# Mobile robot arm for shared labs and workshops

## Who needs it and why
- Research labs and small-batch workshops have staff who carry parts between benches and machines all day.
- They want a self-driving wheeled base with a six-axis collaborative arm, a gripper and a camera. It fetches a part, carries it on its own deck and sets it down elsewhere.

## Work it must do
- Handle a 5 kg workpiece on top of the weight of gripper and camera, out to 800 mm from the arm's vertical axis with the tool pointing down.
- Carry 20 kg on a deck 750 to 950 mm above the floor.
- Travel at 1.3 m/s or more, and brake to rest within 1 m on a level floor when fully loaded.
- Cross door sills of 15 mm.
- Run 3 hours between charges at an average of 300 W.

## Limits
- Pass an 800 mm doorway; be no longer than 1,100 mm with the arm parked.
- Weigh no more than 160 kg.
- Work indoors, dry, with some dust and with people walking past.
- Have stop buttons on the machine and on the hand-held control. The arm must not fall when power fails.

## Must fit
- Tools to ISO 9409-1-50-4-M6.
- The customers' arm stands: four M8 on a 132 mm circle, two 8 mm pins on a 120 mm circle.
- Their existing racks, which bolt to the wheeled base: four M10 threads in a 620 x 410 mm rectangle.
- Their 24 V chargers.

## Business
- 20 machines a year.
- Build cost up to €45,000 each; €15,000 for all tooling together.
- We are a small automation builder with a machine shop. No single tool may cost more than €3,000, and two fitters do all assembly.

The designer's answer:

## What the brief turns into

The machine comes to about 145 kg, so with 5 kg in the gripper and 20 kg on deck the wheels must stop 170 kg. Three load cases rule: 5 kg at full stretch (shoulder and tipping), an emergency stop (grip), and a sill (suspension). At 20 a year, the €3,000 limit rules out hard moulds.

## Where the arm stands, and what steers

| Choice | Taken | Rejected |
|---|---|---|
| Arm position | Over the nose, 270 mm ahead of the middle: the tool reaches 751 mm past the nose | In the middle: 481 mm, and no room for a deck |
| Drive | Two wheels near the middle, four casters: front corners sweep about 545 mm when turning on the spot | Drive wheels in line with the rear casters: about 795 mm |
| Upper structure | Bolted 45 mm aluminium profile: no jig, and slots for later fittings | Welded steel: needs a jig, and drilling for later fittings |
| Joint gear | Hollow strain wave unit | Planetary: 5 arcmin of backlash is 1.3 mm at 926 mm |

The arm over the nose costs stability. At full stretch with 5 kg and the casters trailing inward, I estimate that only 57 N m hold the casters down sideways. The controller therefore limits the swing to 45°/s there. Yet 57/(0.926 − 0.167) = 75 N pressed on the gripper lifts the far casters, and over the nose, where about 85 N m hold, 85/(0.926 − 0.002) = 92 N does. That is too little among people, so a steady stand is missed: the casters must stand wider apart, and the front pair farther forward, on mounts of their own, since the posts that hold them now must keep the customers' rack pattern. How far, and where the scanners at two of the corners then go, has to be worked out, and it costs width in doorways.

## Keeping two wheels pressed down

With six wheels on an uneven floor, rigid drive wheels would lose grip. Each sits in a folded swing arm, 220 mm from its pivot, under a coil spring 315 mm from it. The spring gives 93 N, so the wheel gets 93 × 315/220 = 133 N, plus about 54 N of the drive's own weight: 187 N. A stronger spring would lift casters when the arm stops at full reach. The wheel can rise 21 mm and droop 15 mm.

The pivot lies ahead of the axle and 66.5 mm above the floor, so friction changes the load on the wheel. At a friction of 0.6, braking from forward travel leaves 187 × 220/(220 + 0.6 × 66.5) = 158 N on each wheel, and the two brake with 190 N. Driving forward raises the load to 228 N, which asks 228 × 0.6 × 0.0625 = 8.6 N m of each gearmotor, rated 10 with a peak of 25. At 1,375°/s a 125 mm wheel runs 1.5 m/s.

## Six joints from two modules

J1 to J3 share a large module and J4 to J6 a small one, so two designs and two housing patterns serve six joints. Each has a frameless motor, a 101:1 gear with its own crossed roller bearing, two encoders and a pin brake.

| Axis | Needed, N m | Rated / peak |
|---|---|---|
| J1 | about 21, swing and motor stop at 45°/s | 108 / 150 |
| J2 | about 125, arm level, tool down | 108 / 150 |
| J3 | about 50, forearm level, tool down | 108 / 150 |
| J4 | about 16, gripper level | 14 / 28 |
| J5 | about 14, gripper level | 14 / 28 |
| J6 | 2.5, part 50 mm off centre | 14 / 28 |

J2 and J4 exceed their ratings in the worst poses, so they may hold there only briefly. A larger J2 gear would add weight where tipping is already close. The large motor gives 400 W at 3,030 rev/min, or 1.26 N m; times 101 that is 127 N m before losses, so 108 needs an 85 % efficient gear. Such gears usually reach 70 to 80 %, and at 75 % only 95 is left: the motor must give 108/(101 × 0.75) = 1.43 N m, or the rating must fall. The gear's losses are to be tested.

When power fails, a sprung pin drops between six teeth on the rotor. The toothed wheel slips at 1.64 N m, or about 166 N m at a large joint, which protects the gear. Friction sets that, so each large clutch is measured and shimmed to slip between 1.61 and 1.78 N m at its rotor. At the joint that is at least 1.3 × 125 = 163 N m, or the arm may fall, and at most 180. When the arm drives the gear backward, the gear's friction comes on top: at 75 %, up to 180/0.75 = 240 N m, more than the 210 that the port clamps carry. The 4 mm pin in each output flange, 40.5 mm off the axis, takes the other 30: 30/0.0405 = 740 N, or about 59 MPa of shear. Each joint can sink up to 60°/101 = 0.6° first; the shoulder's share alone is about 10 mm at full reach.

The 86 x 3 mm upper tube sees about 15 MPa at 240 N m, away from its pin holes; stiffness sets its size. The gripper's jaws press 130 N each, which holds 130 N at a friction of 0.5, against 49 N of part.

## Closing the large ports

Axial bolts outside the 120 mm castings would widen them to about 136 mm. Instead, two clamp halves close over a rib on each side, and a 20° flank draws the faces together with an estimated 30 kN. That resists 30 kN × 93 mm/4 = 700 N m of bending and about 210 N m of torque, above the brake's 180; with the gear's friction added, the output flange's pin takes the rest. Small ports use eight radial M3 screws. Rubber bands cover both.

## How the pieces are made

| Pieces | Material | Process, and what it asks |
|---|---|---|
| Joint housings, elbow | A356 | Sand cast on one core; seats machined afterwards |
| Output flanges, clamps | 7075-T6 | Turned; clamps milled in two |
| Rotor shafts | 42CrMo4 | Turned, hardened, journals ground in one setting |
| Foot, arm tubes, tool end | 6061-T6 | Turned or sawn from round stock |
| Chassis, swing arms | S235; bay walls DC01 | Laser-cut, bent where needed, welded |
| Control box | DC01 | Laser-cut, bent; clinch nuts in thin sheet |
| Frame rails | 6063-T6 | Sawn; cores tapped |
| Arm plate / deck | 6061-T6 / 5052-H32 | Laser-cut, then drilled |
| Shell, skirts | ABS | Thermoformed; draft of 3° or more |
| Joint caps, stop box, corners | PA12 | Powder printed; no tool |
| Seal bands | EPDM | Sliced from hose |

The tooling limit decides the housings: 60 of each size a year can't carry a die-casting tool, and the curved cable room inside is slow to mill from solid. It also decides the printed caps.

Gears, motors, bearings, gearmotors, casters, scanners, battery, gripper, camera, lifting eyes and boxed electronics are bought.

## Power, wires and stops

A 24 V 60 Ah battery lies low between the drive wheels. It feeds the base, and a converter makes 48 V for the arm. One cable enters the foot; from there a power pair and a data pair run from board to board through the hollow joints, 14.5 mm clear in the large ones. The hoses of a pneumatic gripper are avoided by an electric one. Buttons on frame and pendant open two channels. The motors brake the arm first; after 0.5 s its supply opens and the pins fall.

## Assembly and service

1. Weld the chassis; fit drives, casters, battery and electronics, then the shell.
2. Bolt the frame's legs to the four posts, build the frame up round the control box, and add lifting eyes, deck and pendant.
3. Build the joints, shimming each large clutch to its torque, and join the arm on the bench, then clamp it to its foot on the frame.
4. Fit the gripper, plug in the cables, test every stop.

Two fitters share the arm's 20.6 kg; whether their hours suffice for 20 machines a year has to be worked out.

A joint's board is reached through its cap's three screws, and the control box's fuses through its door. The frame's feet hold the shell down, so changing the battery or a fuse in the base means unplugging and lifting off the whole upper unit. I accept that for parts that are rarely changed, but not by hand: at about 74 kg the unit hangs from a hoist by four M8 eyes on the top rails, each good for 140 kg in a straight pull. A spreader frame holds the slings upright, clear of the parked arm.

## Check against the brief

| Target | Verdict |
|---|---|
| 5 kg at 800 mm | Reach met: 926 mm. Continuous holding to be tested: at 800 mm J2 needs about 125 × 800/926 = 108 N m, its whole rating, and slightly more with the upper arm level; there and farther out it holds only briefly; for longer waits the controller drops its pin, and the tool sinks by up to about 10 mm |
| 20 kg on deck, 750–950 mm | Met: 850 mm high; about 11 MPa with 200 N on its free end |
| 1.3 m/s | Met: 1.5 m/s, held to 1.3 when fully loaded |
| Brake within 1 m | From 1.3 m/s, 1.3²/(2 × 190/170) = 0.76 m from brake closing; from 1.5 m/s it would be 1.01 m, hence the lower speed with a full load. Friction and reaction time to be tested |
| 15 mm sills | Travel suffices, but two casters need over 500 N to climb and the tyres give 274: only with a run-up, to be tested; missed from a standstill. May the buyer's sills get 1:10 ramps? These ask 170 × 9.81 × 0.1 = 167 N |
| 3 h at 300 W | Met with a 10 % reserve: 1,440 Wh × 0.9/300 W = 4.3 h, and 3.5 h when worn to 80 %. A 40 Ah battery would be about 4 kg lighter, but give only 960 × 0.9/300 = 2.9 h. At 450 mm long, the battery lifts out through the top frame's 640 mm opening |
| 800 mm doorway | Now 621 mm over the stop button; to be checked again with the wider casters |
| 1,100 mm parked | Met: 963 mm, camera to pendant button |
| 160 kg | Estimated at 145 kg; to be weighed with the new caster mounts |
| Stops; arm holds | Both buttons fitted; pins hold after up to 0.6° of sink in each joint |
| Tool, stand and rack patterns; 24 V chargers | Patterns met. A 24 V, 20 A charging socket is fitted; whether the customers' plugs and charging voltage suit it is to be tested |
| €45,000; tooling | Not costed. Two joint modules, sand castings, printed caps and stock profile serve it; parts, labour and each tool must be priced before release |
| Dust; people passing | Seals and filters fitted, to be tested in dust. Two safety scanners watch the floor, but the steady stand is missed, and the arm's contact forces must be measured and its speed set to suit |

The model that follows doesn't have the wider caster mounts yet. Its release waits for them, for the points left open above, and for the buyer's answer on ramps.

design.py (build123d, millimetres) builds the pieces and their assembly, and ends with product, the parts list, where each made piece names the folder of its shop programs. Its other words: bodies: what moves as one, the first standing still; joins: how the copies of a body hold; joints: a tree, each at 0 in the pose drawn; stops: copies that meet at the end of a range; couples: gears, screws, belts and cables; rolls: how it runs on the floor; springs: their two ends; cables: drawn only; order: each copy with the way it comes from, and how far; show: about six seconds of the product at work; along: threaded on before the wire is fixed; carries: the load of its use; yearly: how many are made in a year; spec: the ratings, loads, sizes and flows of such a product; drives: what moves each axis; tools: tool points with their payload; tolerances: datums, sizes and fits that matter, by piece. Part 1 of 5:

FILE: design.py
"""Mobile manipulator: a differential-drive base, a frame of slotted profile, and a six-axis 5 kg cobot with gripper and camera."""

import math
from collections import defaultdict
from contextlib import contextmanager
from dataclasses import dataclass
from functools import cache, partial
from types import SimpleNamespace as Sizes

from build123d import *


# ---- Threads and fits
PITCH = {2: 0.4, 3: 0.5, 4: 0.7, 5: 0.8, 6: 1.0, 8: 1.25, 10: 1.5, 12: 1.75, 16: 1.5}  # M16 is the fine thread of the cable glands
CORE = {2: 1.6, 3: 2.5, 4: 3.3, 5: 4.2, 6: 5.0, 8: 6.8, 10: 8.5, 12: 10.2, 16: 14.5}
CLEAR = {2: 2.4, 3: 3.4, 4: 4.5, 5: 5.5, 6: 6.6, 8: 9, 10: 11, 12: 13}
SINK, SUNK = 2.24, 0.15  # ISO 10642 head over thread, and how far it lies under the face
CLINCH = Sizes(hole=5.4, shank=0.9, d=7.9, h=2)  # self-clinching nut M4
STANDOFF = Sizes(hole=7.1, l=5)  # self-clinching standoff M4
SLIP, CLOSE, BOND, TIGHT, LEAD = 0.04, 0.02, 0.1, 0.01, 0.5  # spigot play, g6 pilot in an H7 bore, glue gap, k5 journal, lead-in chamfer

# ---- Arm: axes and pose
ARM_X = -270
SHOULDER_HEIGHT, UPPER_ARM, FOREARM = 162.5, 425, 392.2
FOREARM_OFFSET, WRIST_OFFSET, WRIST_LENGTH, TOOL_LENGTH = 7, 133.3, 99.7, 99.6
UPPER_ARM_ANGLE, FOREARM_ANGLE = 33, 180  # above +x

# ---- Arm: the ports that take an output flange or a tube flange; under a rubber band, a split clamp closes the large ones and radial screws the others
LARGE_PORT = Sizes(name="Large", d=120, seat=117, bore=88, throat=74, room=101, recess=66, depth=11)
CLAMP = Sizes(face=-5, rib=98, neck=93, port_rib=3, flange_rib=2, flank=20, pilot=2.2, air=0.3, shelf=5, gap=3, screw_r=54, head_seat=7, head_room=8,
              take_up=0.75, thread=10, pin=(4, 10), pin_out=4, pin_circle=81)
ELBOW_PORT = Sizes(name="Elbow", d=87, seat=84, bore=76, throat=70, recess=65, depth=8.5, screws=8, m=3, screw=8)
SMALL_PORT = Sizes(name="Small", d=78, seat=75, bore=67, throat=61, room=61, recess=56, depth=8.5, screws=8, m=3, screw=8)
JOINT_GAP, WEAR_RING, COLLAR, RIM_SLOPE, GASKET, SQUEEZE, STRETCH = 2, 1.6, 1.5, 18, 3, 1, 1.021

# ---- Arm: joint modules; heights run from the output face towards the cap, the port looks along +x
PLUGS = {"tube power": (-3, 24.5, 0), "tube data": (6, 23, 90), "port power": (24, 10, -90), "port data": (24, -14, -90), "motor": (24, -1.5, -90),
         "brake": (-22, 11, 60), "motor encoder": (-23, -9, 90), "output encoder": (-15, -24, -30), "thermistor": (25, -15, 90)}  # on the small board: x, y, angle
# The gear's faces and bolt circles are those of the hat-type strain wave units SHG-25-2SO and SHG-14-2SO, which hold their own crossed roller bearing.
LARGE = Sizes(
    name="Large", port=LARGE_PORT, axis=63.5, reach=74.5, neck=110, blend=10, rim=108, top=139, crown=12, room=112, core=104, pocket=36,
    collar=111, floor=-3, tube=20, tube_bore=16,
    gear=25, gear_d=110, spline_d=85, spline=(6, 16), cross=(18, 36.7), race=89, cup=64, brim=88, web=40, o_ring=68,
    gear_circle=102, gear_screws=12, gear_m=4, gear_screw=30, out_circle=77, out_screws=16, out_screw=25, out_thread=7,
    bearing="6805", journal=25, inner_ring=28.8, bearing_d=37, bearing_w=7, front=42, rear=86, shaft_bore=21, hub_groove=23.9, hub_clip=1.2, lip=32, seal_w=4,
    stator=70, stator_bore=44, stack=(54, 74), winding=4, rotor_seat=33, motor_way=9,
    star=(79.5, 81.3), star_seat=28, star_root=54, star_tip=68, groove=26.6, clip=1.5, washer=46, washer_t=0.6, washer_h=1.2, washer_free=2.1, shim=40,
    seat=88, plate=95, plate_d=104, post_circle=96, disc=42, solenoid=16, solenoid_h=16, solenoid_m=8, plunger=5, plunger_r=31,
    board=106, board_flat=46, board_hole=16, guide=44, spread=1.55, wire=2.2, phase=2.2, pin_pitch=3.5,
    plugs={**PLUGS, "motor": (17.5, -1.5, -90), "wrist power": (-23.5, -17.5, 0)})
SMALL = Sizes(
    name="Small", port=SMALL_PORT, axis=46.2, reach=53.5, neck=72, blend=7, rim=75.5, top=107, crown=10, room=70, core=68, pocket=23,
    collar=70.5, floor=-2, tube=10, tube_bore=8,
    gear=14, gear_d=70, spline_d=50, spline=(4.5, 10.5), cross=(11.5, 25.6), race=54, cup=36, brim=48, web=28, o_ring=37,
    gear_circle=64, gear_screws=8, gear_m=3, gear_screw=25, out_circle=44, out_screws=8, out_screw=16, out_thread=5,
    bearing="6802", journal=15, inner_ring=17.9, bearing_d=24, bearing_w=5, front=29.5, rear=57, shaft_bore=11, hub_groove=14.3, hub_clip=1, lip=21, seal_w=3,
    stator=50, stator_bore=30, stack=(38.5, 48.5), winding=3, rotor_seat=21, motor_way=6,
    star=(52.5, 53.8), star_seat=17, star_root=37, star_tip=48, groove=16.2, clip=1, washer=28, washer_t=0.3, washer_h=0.7, washer_free=1.5, shim=24,
    seat=59, plate=63.5, plate_d=68, post_circle=60, disc=30, solenoid=11, solenoid_h=15, solenoid_m=5, plunger=3, plunger_r=21,
    board=68, board_flat=30, board_hole=9, guide=36, spread=1, wire=1.6, phase=1.1, pin_pitch=3.96, plugs=PLUGS)
POST_ANGLE, SOLENOID_ANGLE, HEAD_ANGLE, SET_SCREW_ANGLE = 60, 120, 240, 168  # the key reaches the set screws over the low side of the rim
LOW_POST, HIGH_POST, BOARD_T, GUIDE_T, CAP_WALL, CAP_FLOOR = 18, 10, 1.6, 1, 2, 4
WAVES, WASHER_BITE, SHIM, GROUND = 3, 0.3, 0.3, 0.1  # slip clutch; GROUND is the stock on a ground face
ORING = Sizes(cord=1, seat=0.75)
SEAL_BOSS = Sizes(wall=4, h=3)
WAVE_HUB = Sizes(l=10, wall=5, key=(6, 2), sunk=1.2, keyway=1)  # the wave generator's hub, on a DIN 6885 key 2 x 2 x 6
TUBE = Sizes(collar=1.5, press=0.03, bearing_w=4)  # cable tube
SET_SCREW = 3  # thread and length
HEAD = Sizes(w=16, l=8, h=6, pitch=10, nose=3.3, gap=0.7)  # encoder read head

# ---- Arm: links and tool
FOOT = Sizes(d=149, h=SHOULDER_HEIGHT - LARGE.axis, skirt=20, circle=132, bolt_seat=18, scallop=17, scallop_r=67.5, pins=120, room=107, cable_z=14, spot=(24, 2))
ELBOW = Sizes(reach=71, drop=LARGE.reach - FOREARM_OFFSET, walls=(9.5, 6, 4.5, 4.5, 4.5, 5.5, 8.5))
UPPER_FLANGE = Sizes(port=LARGE_PORT, tube=86, wall=3, collar=5, neck=18, lap=25)
ELBOW_FLANGE = Sizes(port=ELBOW_PORT, tube=75, wall=2.5, collar=3, neck=8, lap=20)
WRIST_FLANGE = Sizes(port=SMALL_PORT, tube=75, wall=2.5, collar=4, neck=4, lap=20)
CROSS_PIN = Sizes(d=4, l=8, inset=12)  # two at each end of a tube clock its flange while the glue sets, and back the bond
UPPER_TUBE = UPPER_ARM - 2 * (LARGE.reach + UPPER_FLANGE.neck)
FOREARM_TUBE = FOREARM - ELBOW.reach - SMALL.reach - ELBOW_FLANGE.neck - WRIST_FLANGE.neck
SPACER = WRIST_OFFSET - FOREARM_OFFSET - SMALL.axis - SMALL.reach
TOOL = Sizes(d=75, face=SMALL.axis - TOOL_LENGTH, web=(-16, -12), split=-38, room=64, sensor=54, sensor_circle=44, inner_circle=22, counterbore=(8, 4.4), socket=-27,
             hub=44, register=2, dowel=(3, 8), dowel_circle=27, boss=63, boss_h=6.5, circle=50, pilot=31.5, pilot_h=6.5, pin=6)  # ISO 9409-1-50-4-M6
CONNECTOR = Sizes(m=8, pitch=1, spot=(11, 0.5), nose=8, lead=16.5, length=16, width=14)  # IEC 61076-2-104 M8 x 1
COUPLING = Sizes(t=13, pilot=5, circle=62, lug=40, lug_w=40, pitch=24)
GRIPPER = Sizes(d=75, flange=8, w=56, h=92, stroke=25, jaw=(26, 12, 12), lane=6.5, pinion=9, finger=45, blade=8, pitch=9)
FINGER = Sizes(foot=6, notch=11, corner=4.5, knee=16, root=10, tip=4, pad=(30, 24, 1))
CAMERA = Sizes(w=42, up=12, down=42, lens=32, lens_h=22, plug=44, guard=(56, 124, 3))
C_MOUNT = Sizes(d=25.4, pitch=25.4 / 32, l=4, deep=8)  # lens thread 1-32 UN

# ---- Base
BASE = Sizes(l=890, w=580, h=352)
SHELL = Sizes(low=207, shoulder=312, corner=50, edge=6, top=(780, 476), top_corner=14, slope=15, cove=30, wall=3, draft=3)
WHEEL = Sizes(d=125, w=32, x=38, track=445, hub=110, shaft=15, key=5, seat=24)
AXLE_Z = WHEEL.d / 2
POST = Sizes(x=310, y=205, d=28, top=300, collar=44, flats=36, spigot=16, square=30, stud=22, proud=1)  # the casters screw into the posts
CASTER = Sizes(trail=38, w=48, head=150, pin=16, axle=10, cap=18, flats=32)  # 14 mm of hexagon stand free for the spanner
SCANNER = Sizes(x=387, y=232, low=150, window=172, neck=208, w=96, back=58, screws=((-35, -30), (-35, 30), (15, -25), (15, 25)))
DECK = Sizes(z=164, t=4, x=423, y=268, chamfer=40, notch=92, bay=(560, 180), way=24)
DECK_TOP = DECK.z + DECK.t
TUB = Sizes(l=792, w=190, low=56, t=3, vent=(20, 22), vent_at=(-318, 84))
WALL = Sizes(x=376.5, y=221.5, t=1.5, chamfer=42, side_end=-300, end_end=145, way=10, way_z=48)
ISOLATOR = Sizes(z=214, out=62, w=52, t=3, leg=30, pitch=38, screw_z=21, way_z=60, knob=(36, 18, 9), deep=34)  # its knob hangs into the slot, over the scan plane
TOP_FRAME = Sizes(l=850, w=540, t=3, corner=42, windows=((-135, 25, 370, 270), (135, 0, 370, 340)))  # they overlap, so that the long battery lifts out
SKIRT = Sizes(depth=38, h=122, strip=34, edge=6, wall=3, draft=3, screws=16)
SIDE_SKIRT = Sizes(rim=240, ends=(-333, 365), foot=180, waist=196, arch=58, screws=(-280, -95, 95, 300))
END_SKIRT = Sizes(rim=395, ends=(-226, 178), foot=106, waist=124, arch=50, screws=(-110, 90))
SKID = Sizes(l=54, w=30, t=3)  # under the middle of the rear skirt
LIGHT = Sizes(inset=15, w=44, h=34, t=2, lift=0.1, side=(-315, 340), end=(-185, 160), screws=(-162, 130), screw_z=27)
CORNER = Sizes(low=138, wall=3, chamfer=44, screws=((376, -255), (400, -237)), socket=(34, 14), socket_z=151, pitch=46)
NOSE = Sizes(z=108, y=62, lean=7, dimple=(102, 52, 5), floor=(84, 24), scoop=7, blend=5, slots=((19, 38), (-23, 30)), slot=13, pads=(24, -28), pad=(34, 28), pod=(-378, 95))
POD = Sizes(h=74, front=-16, back=20, toe=9, face=28, angle=40, pitch=26, screws=56, seat=5, room=44, way=(36, 15))  # it looks 40 degrees ahead, 22 clear of the caster's sweep
SONAR = Sizes(z=151, at=(-166, -139, 113, 140), d=14)
SWING = Sizes(y=159, w=78, t=4, pivot=(-220, 4), eye=17, tube=25, land=5, pin=12, bush=16, bush_l=15, spring=95, floor=16, seat=64, top=68, bump=5.5, droop=4, slot=(21, 14),
              screws=((-28, 32), (28, 32), (-28, 57), (28, 57)))
SPRING = Sizes(d=30, wire=2.5, coils=12, free=141, fitted=DECK.z - AXLE_Z - SWING.floor - SWING.t, guide=23, stem=12, buffer=(22, 8))
BATTERY = Sizes(l=450, w=175, x=50, straps=(-50, 150), strap=(24, 224, 3), mat=10, pad=(60, 20, 6), pitch=204, handle=(124, 22, 36, 8))
INTERFACES = {"Power socket": (-142, -167, 0), "Signal socket": (-268, -163, 90)}  # x and y of the plug, and the angle to the capped socket beside it
PANEL = Sizes(l=58, w=36, pitch=26, ring=24, plug=(20, 16), cap=5, latch=(7, 11), screws=20)

# ---- Boxed electronics: x, y, length, width, height
BASE_UNITS = {"Motor controller": (-10, -160, 140, 90, 34), "Contactor": (190, -135, 44, 40, 56), "Fuse block": (-190, -165, 90, 50, 36),
              "Base computer": (-170, 160, 130, 100, 52), "Safety controller": (14, 162, 130, 84, 96), "Router": (210, 162, 84, 74, 28), "Main fuse": (326, -50, 44, 34, 30)}
SECOND_CONTACTOR = (190, -188)
BOX_UNITS = {"Arm computer": (0, -105, 150, 100, 60), "Safety control unit": (12, 120, 170, 110, 50), "Auxiliary supply": (-56, 8, 80, 80, 42), "Energy absorber": (56, 8, 80, 60, 40),
             "Box fuses": (-135, 155, 48, 36, 30)}  # fuses and I/O terminals stand right behind the service door
EAR = Sizes(l=12, t=2)

# ---- Frame of 45 x 45 profile with 8 mm slots
PROFILE = Sizes(w=45, corner=3, slot=8.2, lip=3, room=21, floor=13.5, void=8, wall=2)
FRAME = Sizes(l=765, w=495, top=845, low=497.5, mid=667.5)
FRAME_X, FRAME_Y = (FRAME.l - PROFILE.w) / 2, (FRAME.w - PROFILE.w) / 2
FOOT_PLATE = Sizes(t=10, x=(285, FRAME.l / 2), y=(180, 270))
FRAME_FOOT, TOP_RAIL = BASE.h + POST.proud + FOOT_PLATE.t, FRAME.top - PROFILE.w / 2
UPRIGHT, LONG_RAIL, CROSS_RAIL = FRAME.top - PROFILE.w - FRAME_FOOT, FRAME.l - 2 * PROFILE.w, FRAME.w - 2 * PROFILE.w
END_RAILS = (FRAME_FOOT + PROFILE.w / 2, FRAME.low - PROFILE.w / 2, FRAME.mid - PROFILE.w / 2)
SHELF_RAILS, TOP_RAILS = (-270, -170, 100), (-160, -40, 225)
GUSSET = Sizes(l=135, t=5)
SHOE = Sizes(h=157, block=57, t=22.5, web=5, tip=8, rib=6, screws=(77, 137), bolt=13)
BRACKET = Sizes(l=44, w=38, t=5, hole=27)
ARM_PLATE = Sizes(x=(-FRAME.l / 2, TOP_RAILS[0] + PROFILE.w / 2), w=220, t=20, pitch=180)
ARM_Z = FRAME.top + ARM_PLATE.t
TABLE = Sizes(x=(-70, 336), w=400, t=5, pitch=320, puck=(170, 70), puck_d=26, puck_h=20)
SIGN = Sizes(x=(-42, 326), h=52, t=2, edge=18)
COVER = Sizes(l=135, w=18, at=(-178, 165))
BOX = Sizes(x=-35, y=8, l=360, w=370, h=260, t=2, panel=1.5, flange=20, lid=12, screws=(-10, 110), vent=(152, 52), window=(34, 60), fan_pitch=74)
# The service door comes off between the low and the middle rail on the right, and opens the way to the box's four screws. Without that middle rail, the box slides out sideways.
DOOR = Sizes(x=-28, z=62, l=300, h=110, window=(264, 94), screws=(284, 70))
BOX_ENTRIES = {"base": (1, -140, 85, 16), "stop box": (1, -90, 85, 16), "pendant": (1, -40, 85, 16), "arm": (-1, -120, 160, 22), "converter": (-1, -60, 160, 16)}  # rear or front end, y, z, thread
PLUG = Sizes(l=48, back=16)  # every cable but the converter's is plugged into the box
SHELF = FRAME.low + PROFILE.w / 2
FERRITE = Sizes(y=-160, z=815, d=18, l=30)
CONVERTER = Sizes(y=-40, l=220, w=76, h=100)
STOP_BOX = Sizes(x=20, z=740, w=88, h=122, d=43, lid=8, wall=4, cord=18, plate=4, ears=(TOP_RAIL, FRAME.mid), mounts=((0, -18), (0, 44)), stop=10, reset=-34, hole=22.4)
BUFFER = Sizes(d=15, h=25, z=810)
PENDANT = Sizes(x=FRAME.l / 2 + BUFFER.h, z=762, w=300, h=231, d=38, back=3, wall=9, front=4, edge=8, side=196, crest=160, window=(260, 164), window_z=99, bevel=1.5,
                stop=(0, 205), collar=(38, 22.3, 1.5), power=(55, 205))
HOLDER = Sizes(x=PENDANT.x - 20, w=220, t=4, top=935, tongue=(90, 50, 982), pitch=150, hooks=912, peg=24, neck=10, flank=4, head=2, play=0.6)


# ======== Features that many pieces share

UP = (Align.CENTER, Align.CENTER, Align.MIN)
DOWN = (Align.CENTER, Align.CENTER, Align.MAX)
FLIP = Rot(180, 0, 0)
X, Y, Z = Vector(1, 0, 0), Vector(0, 1, 0), Vector(0, 0, 1)
QUARTERS = ((1, 1), (-1, 1), (-1, -1), (1, -1))


def frame(origin, z, x=None):
    return Plane(origin, x_dir=x, z_dir=z).location


def spots(points, z=0, down=False):
    return [Pos(x, y, z) * (FLIP if down else Pos()) for x, y in points]


def circle(count, d, z, start=0, down=False):
    return [Rot(0, 0, start + 360 * k / count) * place for k in range(count) for place in spots([(d / 2, 0)], z, down)]


def radial(count, d, z, start=0):
    return [place * Rot(0, 90, 0) for place in circle(count, d, z, start)]


@dataclass
class Holes:
    """Like holes. Each place is a mouth with z pointing out of the piece; depth is that of the full diameter."""
    places: list
    d: float
    depth: float
    point: bool = False
    flat: bool = False
    ream: bool = False
    tap: float = 0
    thread: float = 0
    sink: float = 0
    pitch: float = 0


def tapped(places, m, thread, blind=True, pitch=0):
    return Holes(places, m - pitch if pitch else CORE[m], thread + 3 * PITCH[m] * blind, point=blind, tap=m, thread=thread, pitch=pitch)


def countersunk(places, m, depth):
    return Holes(places, CLEAR[m], depth, sink=SINK * m + 2 * SUNK)


def drill(patterns):
    """Cuts the holes in the part that is being built."""
    for h in patterns:
        r, mouth = h.d / 2, (h.tap or h.d) / 2
        wall = [(h.sink / 2, 0), (mouth, mouth - h.sink / 2)] if h.sink else [(mouth, 0)]
        if h.tap and h.point:
            wall += [(mouth, -h.thread), (r, -h.thread)]
        wall += [(r, -h.depth), (0, -h.depth - 0.6 * r)] if h.point else [(mouth, -h.depth), (0, -h.depth)]
        tool = Solid.revolve(Face(Wire.make_polygon([(x, 0, z) for x, z in [(0, 0.2), (wall[0][0], 0.2), *wall[not h.sink:]]])), 360, Axis.Z)
        with Locations(*h.places):
            add(tool, mode=Mode.SUBTRACT)


def thread(place, m, length, male=False, pitch=None):
    return {"male": male, "d": m, "pitch": pitch or PITCH[m], "from": place.position, "to": (place * Pos(0, 0, -length)).position}


def threads(patterns):
    return [thread(place, h.tap, h.thread, pitch=h.pitch) for h in patterns if h.tap for place in h.places]


def outline(points, plane=Plane.XY):
    """A closed sketch through (x, y) corners; a third number rounds the corner, or chamfers it if negative."""
    points = [p for p, before in zip(points, [points[-1], *points]) if math.dist(p[:2], before[:2]) > 1e-6]
    with BuildSketch(plane) as sketch:
        with BuildLine():
            Polyline([p[:2] for p in points], close=True)
        make_face()
        for x, y, size in (p for p in points if len(p) == 3):
            corner = sketch.vertices().sort_by_distance((x, y, 0))[0]
            fillet(corner, size) if size > 0 else chamfer(corner, -size)
    return sketch.sketch


def oblong(x0, x1, y0, y1, r=0):
    return [(x, y, r) if r else (x, y) for x, y in ((x0, y0), (x1, y0), (x1, y1), (x0, y1))]


def centred(l, w, r=0, x=0, y=0):
    return oblong(x - l / 2, x + l / 2, y - w / 2, y + w / 2, r)


def slab(points, z0, z1, mode=Mode.ADD, plane=Plane.XY):
    """Extrudes an outline between two heights over a plane."""
    extrude(outline(points, plane.offset(z0)), z1 - z0, dir=plane.z_dir, mode=mode)


def section(profile):
    """The half section of a round piece from (diameter, z) corners."""
    return outline([(p[0] / 2, *p[1:]) for p in profile], Plane.XZ)


def turn(profile, mode=Mode.ADD):
    revolve(section(profile), Axis.Z, mode=mode)


def sleeve(d, bore, z0, z1):
    return [(bore, z0), (d, z0), (d, z1), (bore, z1)]


def turned(profile, holes=()):
    with BuildPart() as piece:
        turn(profile)
        drill(holes)
    return piece.part


def plate(points, t, holes=(), windows=()):
    with BuildPart() as piece:
        slab(points, 0, t)
        for window in windows:
            slab(window, 0, t, Mode.SUBTRACT)
        drill(holes)
    return piece.part


def channel(w, low, high, t):
    """The section of a U bent with an inner radius of one thickness; it opens towards high."""
    floor = low + math.copysign(t, high - low)
    return [(-w / 2, high), (-w / 2, low, 2 * t), (w / 2, low, 2 * t), (w / 2, high), (w / 2 - t, high), (w / 2 - t, floor, t), (t - w / 2, floor, t), (t - w / 2, high)]


def hexagon(flats, z0, z1, mode=Mode.ADD):
    slab([(flats / math.sqrt(3) * math.cos(k * math.pi / 3), flats / math.sqrt(3) * math.sin(k * math.pi / 3)) for k in range(6)], z0, z1, mode)


# ======== Standard parts

CAP_HEAD = {2: (3.8, 1.5), 3: (5.5, 2.5), 4: (7, 3), 5: (8.5, 4), 6: (10, 5), 8: (13, 6), 10: (16, 8)}  # head, key
SMALL_KEY = {3: 2, 4: 2.5, 5: 3, 6: 4, 8: 5}


def shank(m, length):
    return [(0, -length), (m, -length, -0.1 * m)]


def make_cap_screw(m, length):
    head, key = CAP_HEAD[m]
    with BuildPart() as screw:
        turn([*shank(m, length), (m, 0), (head, 0), (head, m, -0.1 * m), (0, m)])
        hexagon(key, 0.45 * m, m, Mode.SUBTRACT)
    return screw.part


def make_button_screw(m, length):
    head = 14 if m == 8 else 1.75 * m if m == 6 else 1.9 * m
    with BuildPart() as screw:
        turn([*shank(m, length), (m, 0), (head, 0), (head, 0.55 * m, 0.46 * m), (0, 0.55 * m)])
        hexagon(SMALL_KEY[m], 0.22 * m, m, Mode.SUBTRACT)
    return screw.part


def make_countersunk_screw(m, length):
    with BuildPart() as screw:
        turn([*shank(m, length), (m, (1 - SINK) * m / 2), (SINK * m, 0), (0, 0)])
        hexagon(SMALL_KEY[m], -0.44 * m, 0, Mode.SUBTRACT)
    return screw.part


def make_set_screw(m, length):
    with BuildPart() as screw:
        turn([*shank(m, length), (m, 0), (0, 0)])
        hexagon(m / 2, -0.4 * m, 0, Mode.SUBTRACT)
    return screw.part


def make_tapping_screw():
    with BuildPart() as screw:
        turn([(0, -9.5), (0.6, -9.5), (2.9, -7.2), (2.9, 0), (5.5, 0), (5.5, 2.4, 1), (0, 2.4)])
        for l, w in ((3, 0.7), (0.7, 3)):
            slab(centred(l, w), 1.1, 2.4, Mode.SUBTRACT)
    return screw.part


def make_washer(d, bore, t):
    return turned(sleeve(d, bore, 0, t))


def make_dowel(d, length):
    return turned([(0, 0), (d, 0, -0.1 * d), (d, length, -0.1 * d), (0, length)])


def make_clip(groove, d, t, mouth):
    with BuildPart() as clip:
        turn(sleeve(d, groove, 0, t))
        slab(oblong(0, d, -mouth / 2, mouth / 2), 0, t, Mode.SUBTRACT)
    return clip.part


def make_gland():
    with BuildPart() as gland:
        turn([(8, -8), (16, -8), (16, 0), (15.2, 0), (15.2, 5.5), (21.2, 5.5), (21.2, 25, 3), (8, 25)])
        hexagon(19, 0, 3.5)
        Cylinder(4, 60, mode=Mode.SUBTRACT)
    return gland.part


def make_clinch_nut():
    return turned([(4, -CLINCH.shank), (CLINCH.hole, -CLINCH.shank), (CLINCH.hole, 0), (CLINCH.d, 0), (CLINCH.d, CLINCH.h), (4, CLINCH.h)])


def make_grommet(hole, panel):
    bore, d, lip = hole - 3, hole + 4, 1.5
    return turned([(bore, -lip, 0.8), (d, -lip, 1), (d, 0), (hole, 0), (hole, panel), (d, panel), (d, panel + lip, 1), (bore, panel + lip, 0.8)])


def make_lifting_eye():
    """DIN 580 M8; its ring stands along x."""
    with BuildPart() as eye:
        turn([*shank(8, 13), (8, 0), (20, 0), (20, 6), (0, 6)])
        with Locations(frame((0, 0, 18), Y)):
            Torus(14, 4)
    return eye.part


def make_lock_nut(m, flats, t):
    with BuildPart() as nut:
        hexagon(flats, 0, t)
        Cylinder(m / 2, t, align=UP, mode=Mode.SUBTRACT)
    return nut.part


# ======== Arm: ports and spigots

PILOT_END, RIB_BACK = CLAMP.face - CLAMP.pilot, CLAMP.face - CLAMP.port_rib
CLAMP_LOW, CLAMP_TOP = CLAMP.air - LARGE_PORT.depth, -CLAMP.air
CLAMP_BORE, CLAMP_FLOOR = CLAMP.neck + 2 * CLAMP.take_up, CLAMP.rib + 2 * CLAMP.take_up  # both stay clear, so that the clamp bears on its flanks alone


def flank_z(d):
    """The coned back of a flange's rib, at a diameter."""
    return CLAMP.face + CLAMP.flange_rib + (CLAMP.rib - d) / 2 * math.tan(math.radians(CLAMP.flank))


PORT_GROOVE, FLANGE_GROOVE, CLAMP_GROOVE = (CLAMP.neck, -LARGE_PORT.depth, RIB_BACK), (CLAMP.neck, flank_z(CLAMP.neck), 0), (CLAMP_FLOOR, RIB_BACK, flank_z(CLAMP_FLOOR))


def port_floor(p):
    return PILOT_END - CLAMP.air if p is LARGE_PORT else -p.depth


def port_pin(z, down=False):
    """The dowel that clocks a large port stands between two of the output flange's screws."""
    return circle(1, CLAMP.pin_circle, z, 90 + 180 / LARGE.out_screws, down)


def port_holes(p):
    if p is LARGE_PORT:
        return Holes(port_pin(port_floor(p)), CLAMP.pin[0] + 0.1, CLAMP.pin_out + 0.5, point=True)
    return countersunk(radial(p.screws, p.seat, (LEAD - p.depth) / 2), p.m, (p.seat - p.bore) / 2 + 0.5)


def spigot_holes(p):
    if p is LARGE_PORT:
        return Holes(port_pin(PILOT_END, down=True), CLAMP.pin[0], CLAMP.pin[1] - CLAMP.pin_out + 1, point=True, ream=True)
    return tapped(radial(p.screws, p.bore, (LEAD - p.depth) / 2), p.m, (p.bore - p.recess) / 2 + 0.5, blind=False)


def port_mouth(p):
    """From the floor of the bore over the face to the foot of the band's seat, or of the clamp's groove."""
    if p is LARGE_PORT:
        return [(p.bore, port_floor(p)), (p.bore, CLAMP.face, -LEAD), (CLAMP.rib, CLAMP.face), (CLAMP.rib, RIB_BACK), (CLAMP.neck, RIB_BACK), (CLAMP.neck, -p.depth)]
    return [(p.bore, -p.depth), (p.bore, 0, -LEAD), (p.seat, 0), (p.seat, -p.depth)]


def spigot(p):
    """From the recess over the spigot to the face that seats on the port; on a large one, on over the rib and through the clamp's groove."""
    if p is LARGE_PORT:
        return [(p.recess, PILOT_END, -LEAD), (p.bore - 2 * SLIP, PILOT_END, -0.3), (p.bore - 2 * SLIP, CLAMP.face), (CLAMP.rib, CLAMP.face),
                (CLAMP.rib, flank_z(CLAMP.rib)), (CLAMP.neck, flank_z(CLAMP.neck)), (CLAMP.neck, 0)]
    return [(p.recess, LEAD - p.depth, -1), (p.bore - 2 * SLIP, LEAD - p.depth, -LEAD), (p.bore - 2 * SLIP, 0)]


def clamp_profile():
    bore, (floor, flat, cone), d = CLAMP_BORE, CLAMP_GROOVE, LARGE_PORT.seat
    return [(bore, CLAMP_LOW, -LEAD), (d, CLAMP_LOW, -0.3), (d, CLAMP_TOP, -0.3), (bore, CLAMP_TOP), (bore, flank_z(bore)), (floor, cone), (floor, flat), (bore, flat)]


def clamp_screw(side, y, way):
    return frame((side * CLAMP.screw_r, y, (CLAMP_LOW + CLAMP_TOP) / 2), way, X)


def clamp_holes():
    split = CLAMP.gap / 2
    return [Holes([clamp_screw(1, split, -Y)], CLEAR[4], CLAMP.head_seat - split), tapped([clamp_screw(-1, split, -Y)], 4, CLAMP.thread)]


def make_clamp_half():
    """Two like halves close over the ribs of port and flange. With 2.4 N m on the two screws, the greased 20 degree flank draws the faces together with 30 kN:
    they stay shut up to 700 N m of bending, and carry 210 N m of torque by their own friction."""
    with BuildPart() as half:
        turn(clamp_profile())
        split(bisect_by=Plane((0, CLAMP.gap / 2, 0), z_dir=Y))
        with BuildSketch(Plane(clamp_screw(1, CLAMP.head_seat, Y))):
            SlotCenterPoint((CLAMP.head_room, 0), (0, 0), CLAMP.head_room)
        extrude(amount=CLAMP.screw_r, mode=Mode.SUBTRACT)
        drill(clamp_holes())
    return half.part


def port_shelf(d, drop):
    """Behind a large port's neck, the wall that carries it out to the casting's skin."""
    p, back = LARGE_PORT, -LARGE_PORT.depth - CLAMP.shelf
    return [(d, -p.depth), (d, back - drop), (p.throat, back)]


def moved(holes, place):
    return Holes(**{**vars(holes), "places": [place * p for p in holes.places]})


def band_bore(p):
    """Before the band is stretched over its seat."""
    return math.floor(10 * p.seat / STRETCH) / 10


def make_band(p):
    return turned(sleeve(p.d, band_bore(p), 0, p.depth + COLLAR))


def wear_ring_profile(j):
    return sleeve(j.port.seat, j.collar + 0.2, 0, WEAR_RING)


def make_wear_ring(j):
    return turned(wear_ring_profile(j))


# ======== Arm: joint housing and cap

def port_frame(j):
    return frame((j.reach, 0, j.axis), X, Z)


def rim_plane(j, lift=0):
    slope = math.radians(RIM_SLOPE)
    return Plane((0, 0, j.rim), x_dir=(math.cos(slope), 0, math.sin(slope)), z_dir=(-math.sin(slope), 0, math.cos(slope))).offset(lift)


def board_z(j):
    return j.plate + LOW_POST


def guide_z(j):
    return board_z(j) + BOARD_T + HIGH_POST


def posts(j, z):
    return circle(3, j.post_circle, z, POST_ANGLE)


def housing_skin(j):
    """The barrel and the flaring port, blended, and longer than the housing at all three ends."""
    p, shoulder = j.port, j.reach - j.port.depth
    with BuildPart() as skin:
        with Locations(Pos(0, 0, -30) * Rot(0, 0, 180)):
            Cylinder(p.d / 2, j.top + 60, align=UP)
        with Locations(frame((0, 0, j.axis), X, -Z)):
            Cone(j.neck / 2, j.neck / 2 + 1.5 * (p.d - j.neck) / 2, 1.5 * shoulder, align=UP)
        fillet([e for e in skin.edges() if e.geom_type == GeomType.BSPLINE], j.blend)
    return skin.part


def seal_boss(j):
    """Diameter and face of the boss on the web that holds the rear shaft seal."""
    return j.lip + 2 * SEAL_BOSS.wall, j.web - SEAL_BOSS.h


def housing_bore(j):
    """Gear seat, web with the seats of shaft seal and front bearing, stator seat, register of the bearing plate, room for the board."""
    boss, face = seal_boss(j)
    return [(j.gear_d + 2 * LEAD, JOINT_GAP), (j.gear_d, JOINT_GAP + LEAD), (j.gear_d, j.web), (boss, j.web), (boss, face), (j.lip, face, -LEAD), (j.lip, j.front), (j.bearing_d, j.front),
            (j.bearing_d, j.front + j.bearing_w), (j.stator - 3, j.front + j.bearing_w), (j.stator - 3, j.stack[0]), (j.stator, j.stack[0]),
            (j.stator, j.stack[1]), (j.stator + 2, j.stack[1]), (j.stator + 2, j.seat, -LEAD), (j.room, j.seat), (j.room, j.top)]


def port_pocket(j):
    """The cable room in the port, round the wall that carries gear and stator."""
    wall = j.gear_d + 8
    with BuildPart() as pocket:
        with Locations(frame((j.pocket, 0, j.axis), X, Z)):
            Cylinder(j.port.room / 2, j.reach, align=UP)
        turn([(0, 0), (wall, 0), (wall, j.web + 8, 6), (j.core, j.web + 18, 6), (j.core, j.seat), (0, j.seat)], Mode.SUBTRACT)
        throat = pocket.faces().filter_by(GeomType.CYLINDER).sort_by(SortBy.AREA)[-1]
        fillet([e for e in throat.edges() if e.bounding_box().max.X < j.reach], 2)
        if j.port is LARGE_PORT:
            p, (_, root, lip) = j.port, port_shelf(j.port.room - 0.2, 11.5)
            shelf = [(p.throat, j.reach), (p.d, j.reach), (p.d, root[1] - 4), (p.room + 0.2, root[1] - 4), (*root, 3), lip]
            add(port_frame(j) * turned(shelf), mode=Mode.SUBTRACT)
    return pocket.part


def housing_holes(j):
    engaged = j.cross[0] + j.gear_screw - j.web
    return Sizes(gear=tapped(circle(j.gear_screws, j.gear_circle, j.web, 180 / j.gear_screws, down=True), j.gear_m, engaged + 1.5),
                 posts=tapped(posts(j, j.seat), 3, 9),
                 leads=Holes([frame((j.core / 2 + 0.5, 0, j.stack[1] + j.winding / 2), X)], j.motor_way, (j.core - j.stator) / 2 + 1.5),
                 port=moved(port_holes(j.port), port_frame(j)))


def make_housing(j):
    p = j.port
    beyond_port = turned([(0, port_floor(p)), *port_mouth(p), (3 * p.d, -p.depth), (3 * p.d, 60), (0, 60)])
    with BuildPart() as housing:
        add(housing_skin(j))
        split(bisect_by=Plane.XY.offset(JOINT_GAP))
        split(bisect_by=rim_plane(j), keep=Keep.BOTTOM)
        add(port_frame(j) * beyond_port, mode=Mode.SUBTRACT)
        turn([(0, JOINT_GAP), *housing_bore(j), (0, j.top)], Mode.SUBTRACT)
        add(port_pocket(j), mode=Mode.SUBTRACT)
        drill(vars(housing_holes(j)).values())
    return housing.part


def cap_profile(j, wall=0):
    d, top = j.port.d - 2 * wall, j.top - wall
    return [(0, j.axis), (d, j.axis), (d, top - 2, j.crown - wall), (d / 3, top, 200), (0, top)]


def make_cap(j):
    seat, lift = guide_z(j) + GUIDE_T, GASKET - SQUEEZE
    with BuildPart() as bead:
        turn(sleeve(j.port.d + 1.2, j.port.d - 2, j.axis, j.top - j.crown / 2 - 2))
        split(bisect_by=rim_plane(j, lift + 3), keep=Keep.BOTTOM)
    with BuildPart() as room:
        turn(cap_profile(j, CAP_WALL))
        with Locations(*posts(j, seat)):
            Cylinder(4.5, 30, align=UP, mode=Mode.SUBTRACT)
    with BuildPart() as cap:
        turn(cap_profile(j))
        add(bead.part)
        add(room.part, mode=Mode.SUBTRACT)
        split(bisect_by=rim_plane(j, lift))
        drill([Holes(posts(j, j.top), 6.4, j.top - seat - CAP_FLOOR), Holes(posts(j, j.top), 3.6, j.top - seat)])
    return cap.part


def make_gasket(j):
    stretch = 1 / math.cos(math.radians(RIM_SLOPE))
    with BuildPart() as gasket:
        with BuildSketch():
            Ellipse(j.port.d / 2 * stretch, j.port.d / 2)
            Ellipse((j.room + 1) / 2 * stretch, (j.room + 1) / 2, mode=Mode.SUBTRACT)
        extrude(amount=GASKET)
    return gasket.part


# ======== Arm: gear, output bearing and output flange

def gear_holes(j):
    return circle(j.gear_screws, j.gear_circle, j.cross[0], 180 / j.gear_screws, down=True)


def output_holes(j, z):
    return circle(j.out_screws, j.out_circle, z, down=True)


def roller_track(j, play, low, high):
    middle, d = sum(j.cross) / 2, j.race + play
    return [(d - 3, low), (d - 3, middle - 3), (d + 3, middle), (d - 3, middle + 3), (d - 3, high)]


def make_output_outer_ring(j):
    low, high = j.cross
    return turned([*roller_track(j, 0.05, low, high), (j.gear_d - 0.02, high), (j.gear_d - 0.02, low, -0.2)], [Holes(gear_holes(j), CLEAR[j.gear_m], high - low)])


def inner_ring_holes(j):
    return [tapped(output_holes(j, j.spline[1]), j.gear_m, j.out_thread)]


def make_output_inner_ring(j):
    low, high = j.spline[1], j.cross[1] - 1
    return turned([*roller_track(j, -0.05, low, high), (j.cup + 3, high), (j.cup + 3, low)], inner_ring_holes(j))


def make_circular_spline(j):
    low, high = j.spline
    return turned([(j.cup + 0.2, low), (j.spline_d - 0.02, low, -0.3), (j.spline_d - 0.02, high), (j.cup + 0.2, high)], [Holes(output_holes(j, low), CLEAR[j.gear_m], high - low)])


def wave_seat(j):
    """From and to of the wave generator."""
    return j.spline[0] + 0.5, j.spline[1]


def make_flexspline(j):
    """A hat: the toothed sleeve, the diaphragm that spreads outward, and the brim that is screwed to the housing."""
    low, top = wave_seat(j)[0], j.web - 1
    return turned([(j.cup - 1, low), (j.cup, low), (j.cup, top - 0.6), (j.brim, top - 0.6), (j.brim, j.cross[1]), (j.gear_d - 0.02, j.cross[1]), (j.gear_d - 0.02, j.web, -LEAD),
                   (j.brim, j.web), (j.brim, top), (j.cup - 1, top)], [Holes(gear_holes(j), CLEAR[j.gear_m], j.web)])


def wave_hub(j):
    """From and to of its hub, between the two circlips."""
    low = wave_seat(j)[0] + j.hub_clip
    return low, low + WAVE_HUB.l


def hub_grooves(j):
    """Diameter, from and to of the two DIN 471 grooves."""
    low, high = wave_hub(j)
    return (j.hub_groove, low - j.hub_clip - 0.1, low), (j.hub_groove, high, high + j.hub_clip + 0.1)


def make_wave_generator(j):
    """Its bore is H7, with a keyway; the front circlip lies in a recess."""
    (low, high), (front, rear), hub, half = wave_seat(j), wave_hub(j), j.journal + 2 * WAVE_HUB.wall, WAVE_HUB.key[1] / 2
    with BuildPart() as cam:
        turn([(j.journal, front), (hub, front), (hub, low), (j.cup - 1.2, low, -0.3), (j.cup - 1.2, high, -0.3), (hub, high), (hub, rear), (j.journal, rear, -0.3)])
        slab(oblong(0, j.journal / 2 + WAVE_HUB.keyway, -half, half), front, rear, Mode.SUBTRACT)
    return cam.part


def wave_key_place(j):
    return frame((j.journal / 2 - WAVE_HUB.sunk, 0, sum(wave_hub(j)) / 2), X, Z)


def make_wave_key():
    with BuildPart() as key:
        with BuildSketch():
            SlotOverall(*WAVE_HUB.key)
        extrude(amount=WAVE_HUB.key[1])
    return key.part


def make_hub_circlip(j):
    return make_clip(j.hub_groove, j.journal + 5, j.hub_clip, 3)


def nose_seal_z(j):
    """The floor of the front shaft seal's seat in the output flange."""
    return j.spline[0] - ORING.seat - j.seal_w


def output_flange_profile(j):
    """Its skirt centres on the circular spline, whose face squeezes the O-ring; the shaft seal and the cable tube sit in its middle."""
    face, ring = j.spline[0], j.o_ring + 2 * ORING.cord
    return [(j.tube, j.floor, -0.3), (j.port.recess, j.floor), *spigot(j.port), (j.collar, 0), (j.collar, COLLAR), (j.gear_d - 2, COLLAR), (j.gear_d - 2, face - 2),
            (j.spline_d + 6, face - 2), (j.spline_d + 6, face + 3), (j.spline_d, face + 3, -LEAD), (j.spline_d, face), (ring, face), (ring, face - ORING.seat),
            (j.lip, face - ORING.seat, -0.3), (j.lip, nose_seal_z(j)), (j.tube, nose_seal_z(j))]


def output_flange_holes(j):
    heads = [Holes(output_holes(j, PILOT_END), 7.5, j.floor - PILOT_END, flat=True)] if j is LARGE else []
    return [*heads, Holes(output_holes(j, j.floor), CLEAR[j.gear_m], j.spline[0] - j.floor), spigot_holes(j.port)]


def make_output_flange(j):
    return turned(output_flange_profile(j), output_flange_holes(j))


def make_o_ring(j):
    with BuildPart() as ring:
        Torus((j.o_ring + ORING.cord) / 2, ORING.cord / 2)
    return ring.part


def make_shaft_seal(shaft, bore, w):
    """Its lip points up, to the grease."""
    d, lip = bore + 0.05, shaft - 0.2
    return turned([(shaft + 1, 0), (d, 0, -0.3), (d, w), (bore - 1.6, w), (bore - 1.6, 1), (shaft + 2.4, 1), (lip + 1.4, w - 0.5), (lip, w - 0.5), (shaft + 1, 1)])


def disc_z(j, level):
    """The underside of the motor's encoder disc (0) or of the output's (1)."""
    return j.plate + level * HEAD.h + HEAD.nose + HEAD.gap


def tube_end(j):
    return disc_z(j, 1) + 5.5


def cable_tube_profile(j):
    """Pressed into the output flange up to its collar; its far end runs in a ball bearing right under the encoder ring, which seats on its end face."""
    low, collar, seat, d = j.floor - TUBE.collar, j.tube + 2 * TUBE.collar, j.tube + TUBE.press, j.tube - TIGHT
    return [(j.tube_bore, low), (collar, low), (collar, j.floor), (seat, j.floor), (seat, nose_seal_z(j)), (d, nose_seal_z(j) + 1), (d, tube_end(j), -0.3), (j.tube_bore, tube_end(j))]


def make_cable_tube(j):
    return turned(cable_tube_profile(j))


def make_wire_bush(j):
    """Keeps the twisting wires off the mouth of the output flange."""
    bore = j.tube_bore - 1.5
    return turned([(bore, -1.5, 1), (j.tube_bore + 4, -1.5), (j.tube_bore + 4, 0), (j.tube_bore - BOND, 0), (j.tube_bore - BOND, 8, -0.3), (bore, 8)])


# ======== Arm: motor, brake and encoders

def make_stator(j):
    (low, high), d, coil, inner = j.stack, j.stator - SLIP, j.stator - 5, j.stator_bore + 2
    return turned([(j.stator_bore, low), (inner, low), (inner, low - j.winding, 2), (coil, low - j.winding, 2), (coil, low), (d, low, -0.3),
                   (d, high), (coil, high), (coil, high + j.winding, 1), (inner, high + j.winding, 2), (inner, high), (j.stator_bore, high)])


def make_magnet_rotor(j):
    low, high = j.stack
    with BuildPart() as rotor:
        turn(sleeve(j.stator_bore - 1, j.rotor_seat + SLIP, low, high))
        with Locations(*circle(16, j.stator_bore - 1, low)):  # gaps between the sixteen poles
            Box(3, 0.8, high - low, align=UP, mode=Mode.SUBTRACT)
    return rotor.part


def clip_z(j):
    return j.star[1] + j.washer_h + SHIM


def clip_groove(j):
    """Diameter, from and to of the DIN 471 groove."""
    return j.groove, clip_z(j) - 0.1, clip_z(j) + j.clip


def shaft_ends(j):
    return nose_seal_z(j) + 0.75, disc_z(j, 0)


def rotor_shaft_profile(j, stock=0):
    """The nose carries both seals and the wave generator, and lets the front bearing pass. With stock, the journals before they are ground."""
    journal = j.journal + TIGHT + 2 * stock
    nose = journal if stock else j.journal - CLOSE
    step = [] if stock else [(nose, j.front - 1), (journal, j.front - 1)]
    (groove, z0, z1), shoulder, (start, end) = clip_groove(j), j.front + j.bearing_w, shaft_ends(j)
    grooves = [corner for d, low, high in hub_grooves(j) for corner in ((nose, low), (d, low), (d, high), (nose, high))]
    return [(j.shaft_bore, start), (nose, start, -LEAD - stock), *grooves, *step, (journal, shoulder), (j.star_seat, shoulder),
            (j.star_seat, j.stack[0] - 2), (j.rotor_seat + 3, j.stack[0] - 2), (j.rotor_seat + 3, j.stack[0]), (j.rotor_seat, j.stack[0]), (j.rotor_seat, j.star[0], -0.3),
            (j.star_seat, j.star[0]), (j.star_seat, z0), (groove, z0), (groove, z1), (j.star_seat, z1), (j.star_seat, j.rear), (journal, j.rear), (journal, end, -LEAD - stock), (j.shaft_bore, end)]


def make_rotor_shaft(j):
    with BuildPart() as shaft:
        turn(rotor_shaft_profile(j))
        add(wave_key_place(j) * make_wave_key(), mode=Mode.SUBTRACT)
    return shaft.part


def make_bearing_inner_ring(j):
    return turned(sleeve(j.inner_ring, j.journal, 0, j.bearing_w))


def make_bearing_outer_ring(j):
    return turned([(j.inner_ring + 0.1, 0), (j.bearing_d, 0, -0.3), (j.bearing_d, j.bearing_w, -0.3), (j.inner_ring + 0.1, j.bearing_w)])


def make_brake_wheel(j, stock=0):
    root, tip = j.star_root / 2, j.star_tip / 2
    with BuildPart() as wheel:
        with BuildSketch(Plane.XY.offset(-stock)) as star:
            Circle(root)
            with PolarLocations(0, 6, 30):
                Polygon((root - 2, -4), (tip, -1.2), (tip, 1.2), (root - 2, 4), align=None)
            fillet([v for v in star.vertices() if abs(math.hypot(v.X, v.Y) - root) < 0.01 and abs(v.Y) > 0.01], j.plunger / 2)
            Circle(j.star_seat / 2 + 0.15, mode=Mode.SUBTRACT)
        extrude(amount=j.star[1] - j.star[0] + 2 * stock)
    return wheel.part


def make_wave_washer(j):
    rise = j.washer_h + WASHER_BITE - j.washer_t
    with BuildPart() as washer:
        for k in range(4 * WAVES):  # trough, flank, crest, flank
            for n in (k, k + 1):
                angle, z = (n // 2 + (n % 2 - 0.5) / 4) * 180 / WAVES, n // 2 % 2 * rise
                with BuildSketch(Plane.XZ.rotated((0, 0, angle))):
                    with Locations((j.star_seat / 2 - 1, z)):
                        Rectangle(j.washer / 3, j.washer_t, align=Align.MIN)
            loft(ruled=True)
        turn(sleeve(j.washer, j.star_seat + 0.3, -1, 2), Mode.INTERSECT)
    return washer.part


def make_clutch_shim(j):
    return make_washer(j.shim, j.star_seat + 0.1, SHIM)


def make_circlip(j):
    return make_clip(j.groove, j.star_seat + 5, j.clip, 3)


def solenoid_place(j):
    return circle(1, 2 * j.plunger_r, j.plate, SOLENOID_ANGLE)[0]


def head_place(j):
    return circle(1, j.disc + 2 + HEAD.l, j.plate, HEAD_ANGLE)[0]


def head_screws(z):
    return spots([(0, -HEAD.pitch / 2), (0, HEAD.pitch / 2)], z)


def bearing_plate_profile(j):
    register, seat, floor = j.stator + 2 - SLIP, j.bearing_d + 0.03, j.rear + j.bearing_w + 0.2  # the bearing is set in retaining compound
    way = j.journal + 2 * SET_SCREW + 1
    return [(seat, j.rear, -LEAD), (register, j.rear, -LEAD), (register, j.seat), (j.plate_d, j.seat), (j.plate_d, j.plate, -0.3), (way, j.plate), (way, floor), (seat, floor)]


def bearing_plate_holes(j):
    return [Holes(posts(j, j.plate), CLEAR[3], j.plate - j.seat), tapped([solenoid_place(j)], j.solenoid_m, j.plate - j.rear, blind=False),
            tapped([head_place(j) * s for s in head_screws(0)], 2, j.plate - j.rear, blind=False)]


def make_bearing_plate(j):
    return turned(bearing_plate_profile(j), bearing_plate_holes(j))


def brake_stroke(j):
    return j.star[1] + 1 - j.star[0]


def make_solenoid(j):
    bore, room, seat = j.plunger + 0.1, j.plunger + 3.2, 6 - brake_stroke(j)
    return turned([(bore, -6), (j.solenoid_m, -6), (j.solenoid_m, 0), (j.solenoid, 0), (j.solenoid, j.solenoid_h, -LEAD), (0, j.solenoid_h), (0, 10), (room, 10), (room, seat), (bore, seat)])


def make_plunger(j):
    tip = j.star[1] + 1 - j.plate
    return turned([(0, tip), (j.plunger, tip, -0.3), (j.plunger, 6), (j.plunger + 3, 6), (j.plunger + 3, 10), (0, 10)])


def set_screw_holes(shaft, z):
    return [tapped(radial(1, shaft + 2 * SET_SCREW, z, SET_SCREW_ANGLE), SET_SCREW, SET_SCREW + 0.5, blind=False)]


def tube_bearing_z(j):
    return disc_z(j, 0) + 1


def encoder_hub_profile(j):
    """It seats on the end of the rotor shaft, and carries the motor's disc outside and the cable tube's bearing inside."""
    bore, d, low, disc, seat = j.journal + 3 * TIGHT, j.journal + 2 * SET_SCREW, j.plate - 0.8, disc_z(j, 0), tube_bearing_z(j)
    top = seat + TUBE.bearing_w
    return [(bore, low, -0.3), (d, low), (d, disc), (j.journal + 3, disc), (j.journal + 3, top, -0.3), (j.journal - TIGHT, top, -0.3), (j.journal - TIGHT, seat),
            (j.journal - 1.5, seat), (j.journal - 1.5, disc), (bore, disc)]


def encoder_hub_holes(j):
    return set_screw_holes(j.journal, j.plate + 1.7)


def make_encoder_hub(j):
    return turned(encoder_hub_profile(j), encoder_hub_holes(j))


def make_tube_bearing_ring(j, outer):
    balls = (j.tube + j.journal) / 2
    return make_washer(*((j.journal, balls + 0.05) if outer else (balls - 0.05, j.tube)), TUBE.bearing_w)


def make_motor_disc(j):
    return make_washer(j.disc, j.journal + 3 + SLIP, 1)


def output_disc_holes(j):
    return set_screw_holes(j.tube, disc_z(j, 1) + 3.6)


def make_output_disc(j):
    disc, hub, end = disc_z(j, 1), j.tube + 2 * SET_SCREW, tube_end(j)
    return turned([(j.tube, disc, -0.3), (j.disc, disc), (j.disc, disc + 1.5), (hub, disc + 1.5), (hub, end + 1), (j.tube_bore, end + 1, 0.6), (j.tube_bore, end), (j.tube, end)], output_disc_holes(j))


def make_read_head():
    with BuildPart() as head:
        slab(centred(HEAD.l, HEAD.w, 1), 0, HEAD.h)
        slab(oblong(-HEAD.l / 2 - 5, 0, -4, 4), 0, HEAD.nose)
        drill([Holes(head_screws(HEAD.h), CLEAR[2], HEAD.h)])
    return head.part


def make_standoff(length, stud):
    with BuildPart() as post:
        hexagon(5.5, 0, length)
        turn([*shank(3, stud), (3, 0), (0, 0)])
        drill([Holes([Pos(0, 0, length)], 3, 7)])
    return post.part


def plug_place(j, name):
    x, y, angle = j.plugs[name]
    return Pos(x * j.spread, y * j.spread) * Rot(0, 0, angle)


def make_drive_board(j):
    with BuildPart() as board:
        with BuildSketch():
            Circle(j.board / 2)
            with Locations((j.board_flat, 0)):  # the flat lets the wires down into the port
                Rectangle(j.board, j.board, align=(Align.MIN, Align.CENTER), mode=Mode.SUBTRACT)
            Circle(j.board_hole / 2, mode=Mode.SUBTRACT)
        extrude(amount=BOARD_T)
        drill([Holes(posts(j, BOARD_T), 3.2, BOARD_T)])
    return board.part


def guide_hole(j):
    return j.board_hole + 4


def make_guide_grommet(j):
    return make_grommet(guide_hole(j), GUIDE_T)

def make_guide_plate(j):
    with BuildPart() as guide:
        with BuildSketch():
            Circle(j.guide / 2)
            with PolarLocations(j.post_circle / 4, 3, POST_ANGLE):
                SlotCenterToCenter(j.post_circle / 2, 8)
            Circle(guide_hole(j) / 2, mode=Mode.SUBTRACT)
        extrude(amount=GUIDE_T)
        drill([Holes(posts(j, GUIDE_T), CLEAR[3], GUIDE_T)])
    return guide.part


# ======== Arm: foot, tubes, elbow and tool end

def foot_profile():
    """z = 0 is the port's face. The bolts are four M8 on a 132 circle."""
    p = LARGE_PORT
    return [(p.throat, port_floor(p)), *port_mouth(p), (p.d, -p.depth), (p.d + 4, -32, 80), (FOOT.d, FOOT.skirt - FOOT.h, 30), (FOOT.d, -FOOT.h, -LEAD),
            (FOOT.room, -FOOT.h, -LEAD), *port_shelf(FOOT.room, 6)[1:]]


def foot_bolts():
    return circle(4, FOOT.circle, FOOT.bolt_seat - FOOT.h, 45)


FOOT_SPOT = radial(1, FOOT.d, FOOT.cable_z - FOOT.h, 270)[0]
FOOT_GLAND = FOOT_SPOT * Pos(0, 0, -FOOT.spot[1])


def foot_holes():
    return [Holes(foot_bolts(), 8.5, FOOT.bolt_seat), Holes(circle(2, FOOT.pins, -FOOT.h, down=True), 8.2, 10, point=True), port_holes(LARGE_PORT),
            tapped([FOOT_GLAND], 16, 20, blind=False), Holes([FOOT_SPOT], *FOOT.spot, flat=True)]


def foot_scallops(z=0):
    with BuildSketch(Plane.XY.offset(z)) as scallops:
        with PolarLocations(FOOT.scallop_r + 10, 4, 45):
            SlotCenterToCenter(20, FOOT.scallop)
    return scallops.sketch


def make_foot():
    with BuildPart() as foot:
        turn(foot_profile())
        extrude(foot_scallops(FOOT.bolt_seat - FOOT.h), FOOT.h, mode=Mode.SUBTRACT)
        drill(foot_holes())
    return foot.part


def tube_flange_profile(f):
    p, lap = f.port, f.tube - 2 * f.wall - 2 * BOND
    flare = [(p.seat, f.collar), (f.tube, f.neck - 2)] if p.seat > f.tube else []
    inside = [(lap - 6, PILOT_END, -LEAD)] if p is LARGE_PORT else [(lap - 6, f.neck / 2 + 2), (p.recess, 0), spigot(p)[0]]
    return [*spigot(p)[1:], (p.seat, 0), *flare, (f.tube, f.neck), (lap, f.neck), (lap, f.neck + f.lap, -1), (lap - 6, f.neck + f.lap), *inside]


def cross_pin_holes(d, wall, *heights):
    return Holes([place for z in heights for place in radial(2, d, z, 90)], CROSS_PIN.d, wall + 0.5, ream=True)


def tube_flange_holes(f):
    return [spigot_holes(f.port), cross_pin_holes(f.tube - 2 * f.wall - 2 * BOND, 3, f.neck + CROSS_PIN.inset)]


def make_tube_flange(f):
    return turned(tube_flange_profile(f), tube_flange_holes(f))


def tube_holes(f, length):
    return [cross_pin_holes(f.tube, f.wall, CROSS_PIN.inset, length - CROSS_PIN.inset)]


def make_tube(f, length):
    return turned(sleeve(f.tube, f.tube - 2 * f.wall, 0, length), tube_holes(f, length))


ELBOW_END = frame((ELBOW.reach, 0, -ELBOW.drop), X, Z)
ELBOW_PORTS = ((LARGE_PORT, Pos()), (ELBOW_PORT, ELBOW_END))


def elbow_bend(hollow=False):
    """A quarter bend that narrows from the large port to the forearm's: the skin, or the room inside."""
    x, z = ELBOW.reach - ELBOW_PORT.depth, -LARGE_PORT.depth
    with BuildPart() as bend:
        for k, wall in enumerate(ELBOW.walls):
            angle = math.pi / 2 * k / (len(ELBOW.walls) - 1)
            centre = Vector(x - x * math.cos(angle), 0, z - (ELBOW.drop + z) * math.sin(angle))
            across = Vector(LARGE_PORT.d * math.cos(angle), 0, ELBOW_PORT.d * math.sin(angle)) / 2
            with BuildSketch(Plane(centre, x_dir=across, z_dir=across.cross(Y))):
                Circle(across.length - wall * hollow)
        loft()
    return bend.part


def elbow_shelf():
    p = LARGE_PORT
    return turned([(p.throat, port_floor(p)), *port_mouth(p), *port_shelf(p.d - 6, 2)])


def elbow_room():
    with BuildPart() as room:
        add(elbow_bend(hollow=True))
        add(elbow_shelf(), mode=Mode.SUBTRACT)
        fillet(room.faces().filter_by(GeomType.CONE).edges().filter_by(GeomType.BSPLINE), 3)
    return room.part
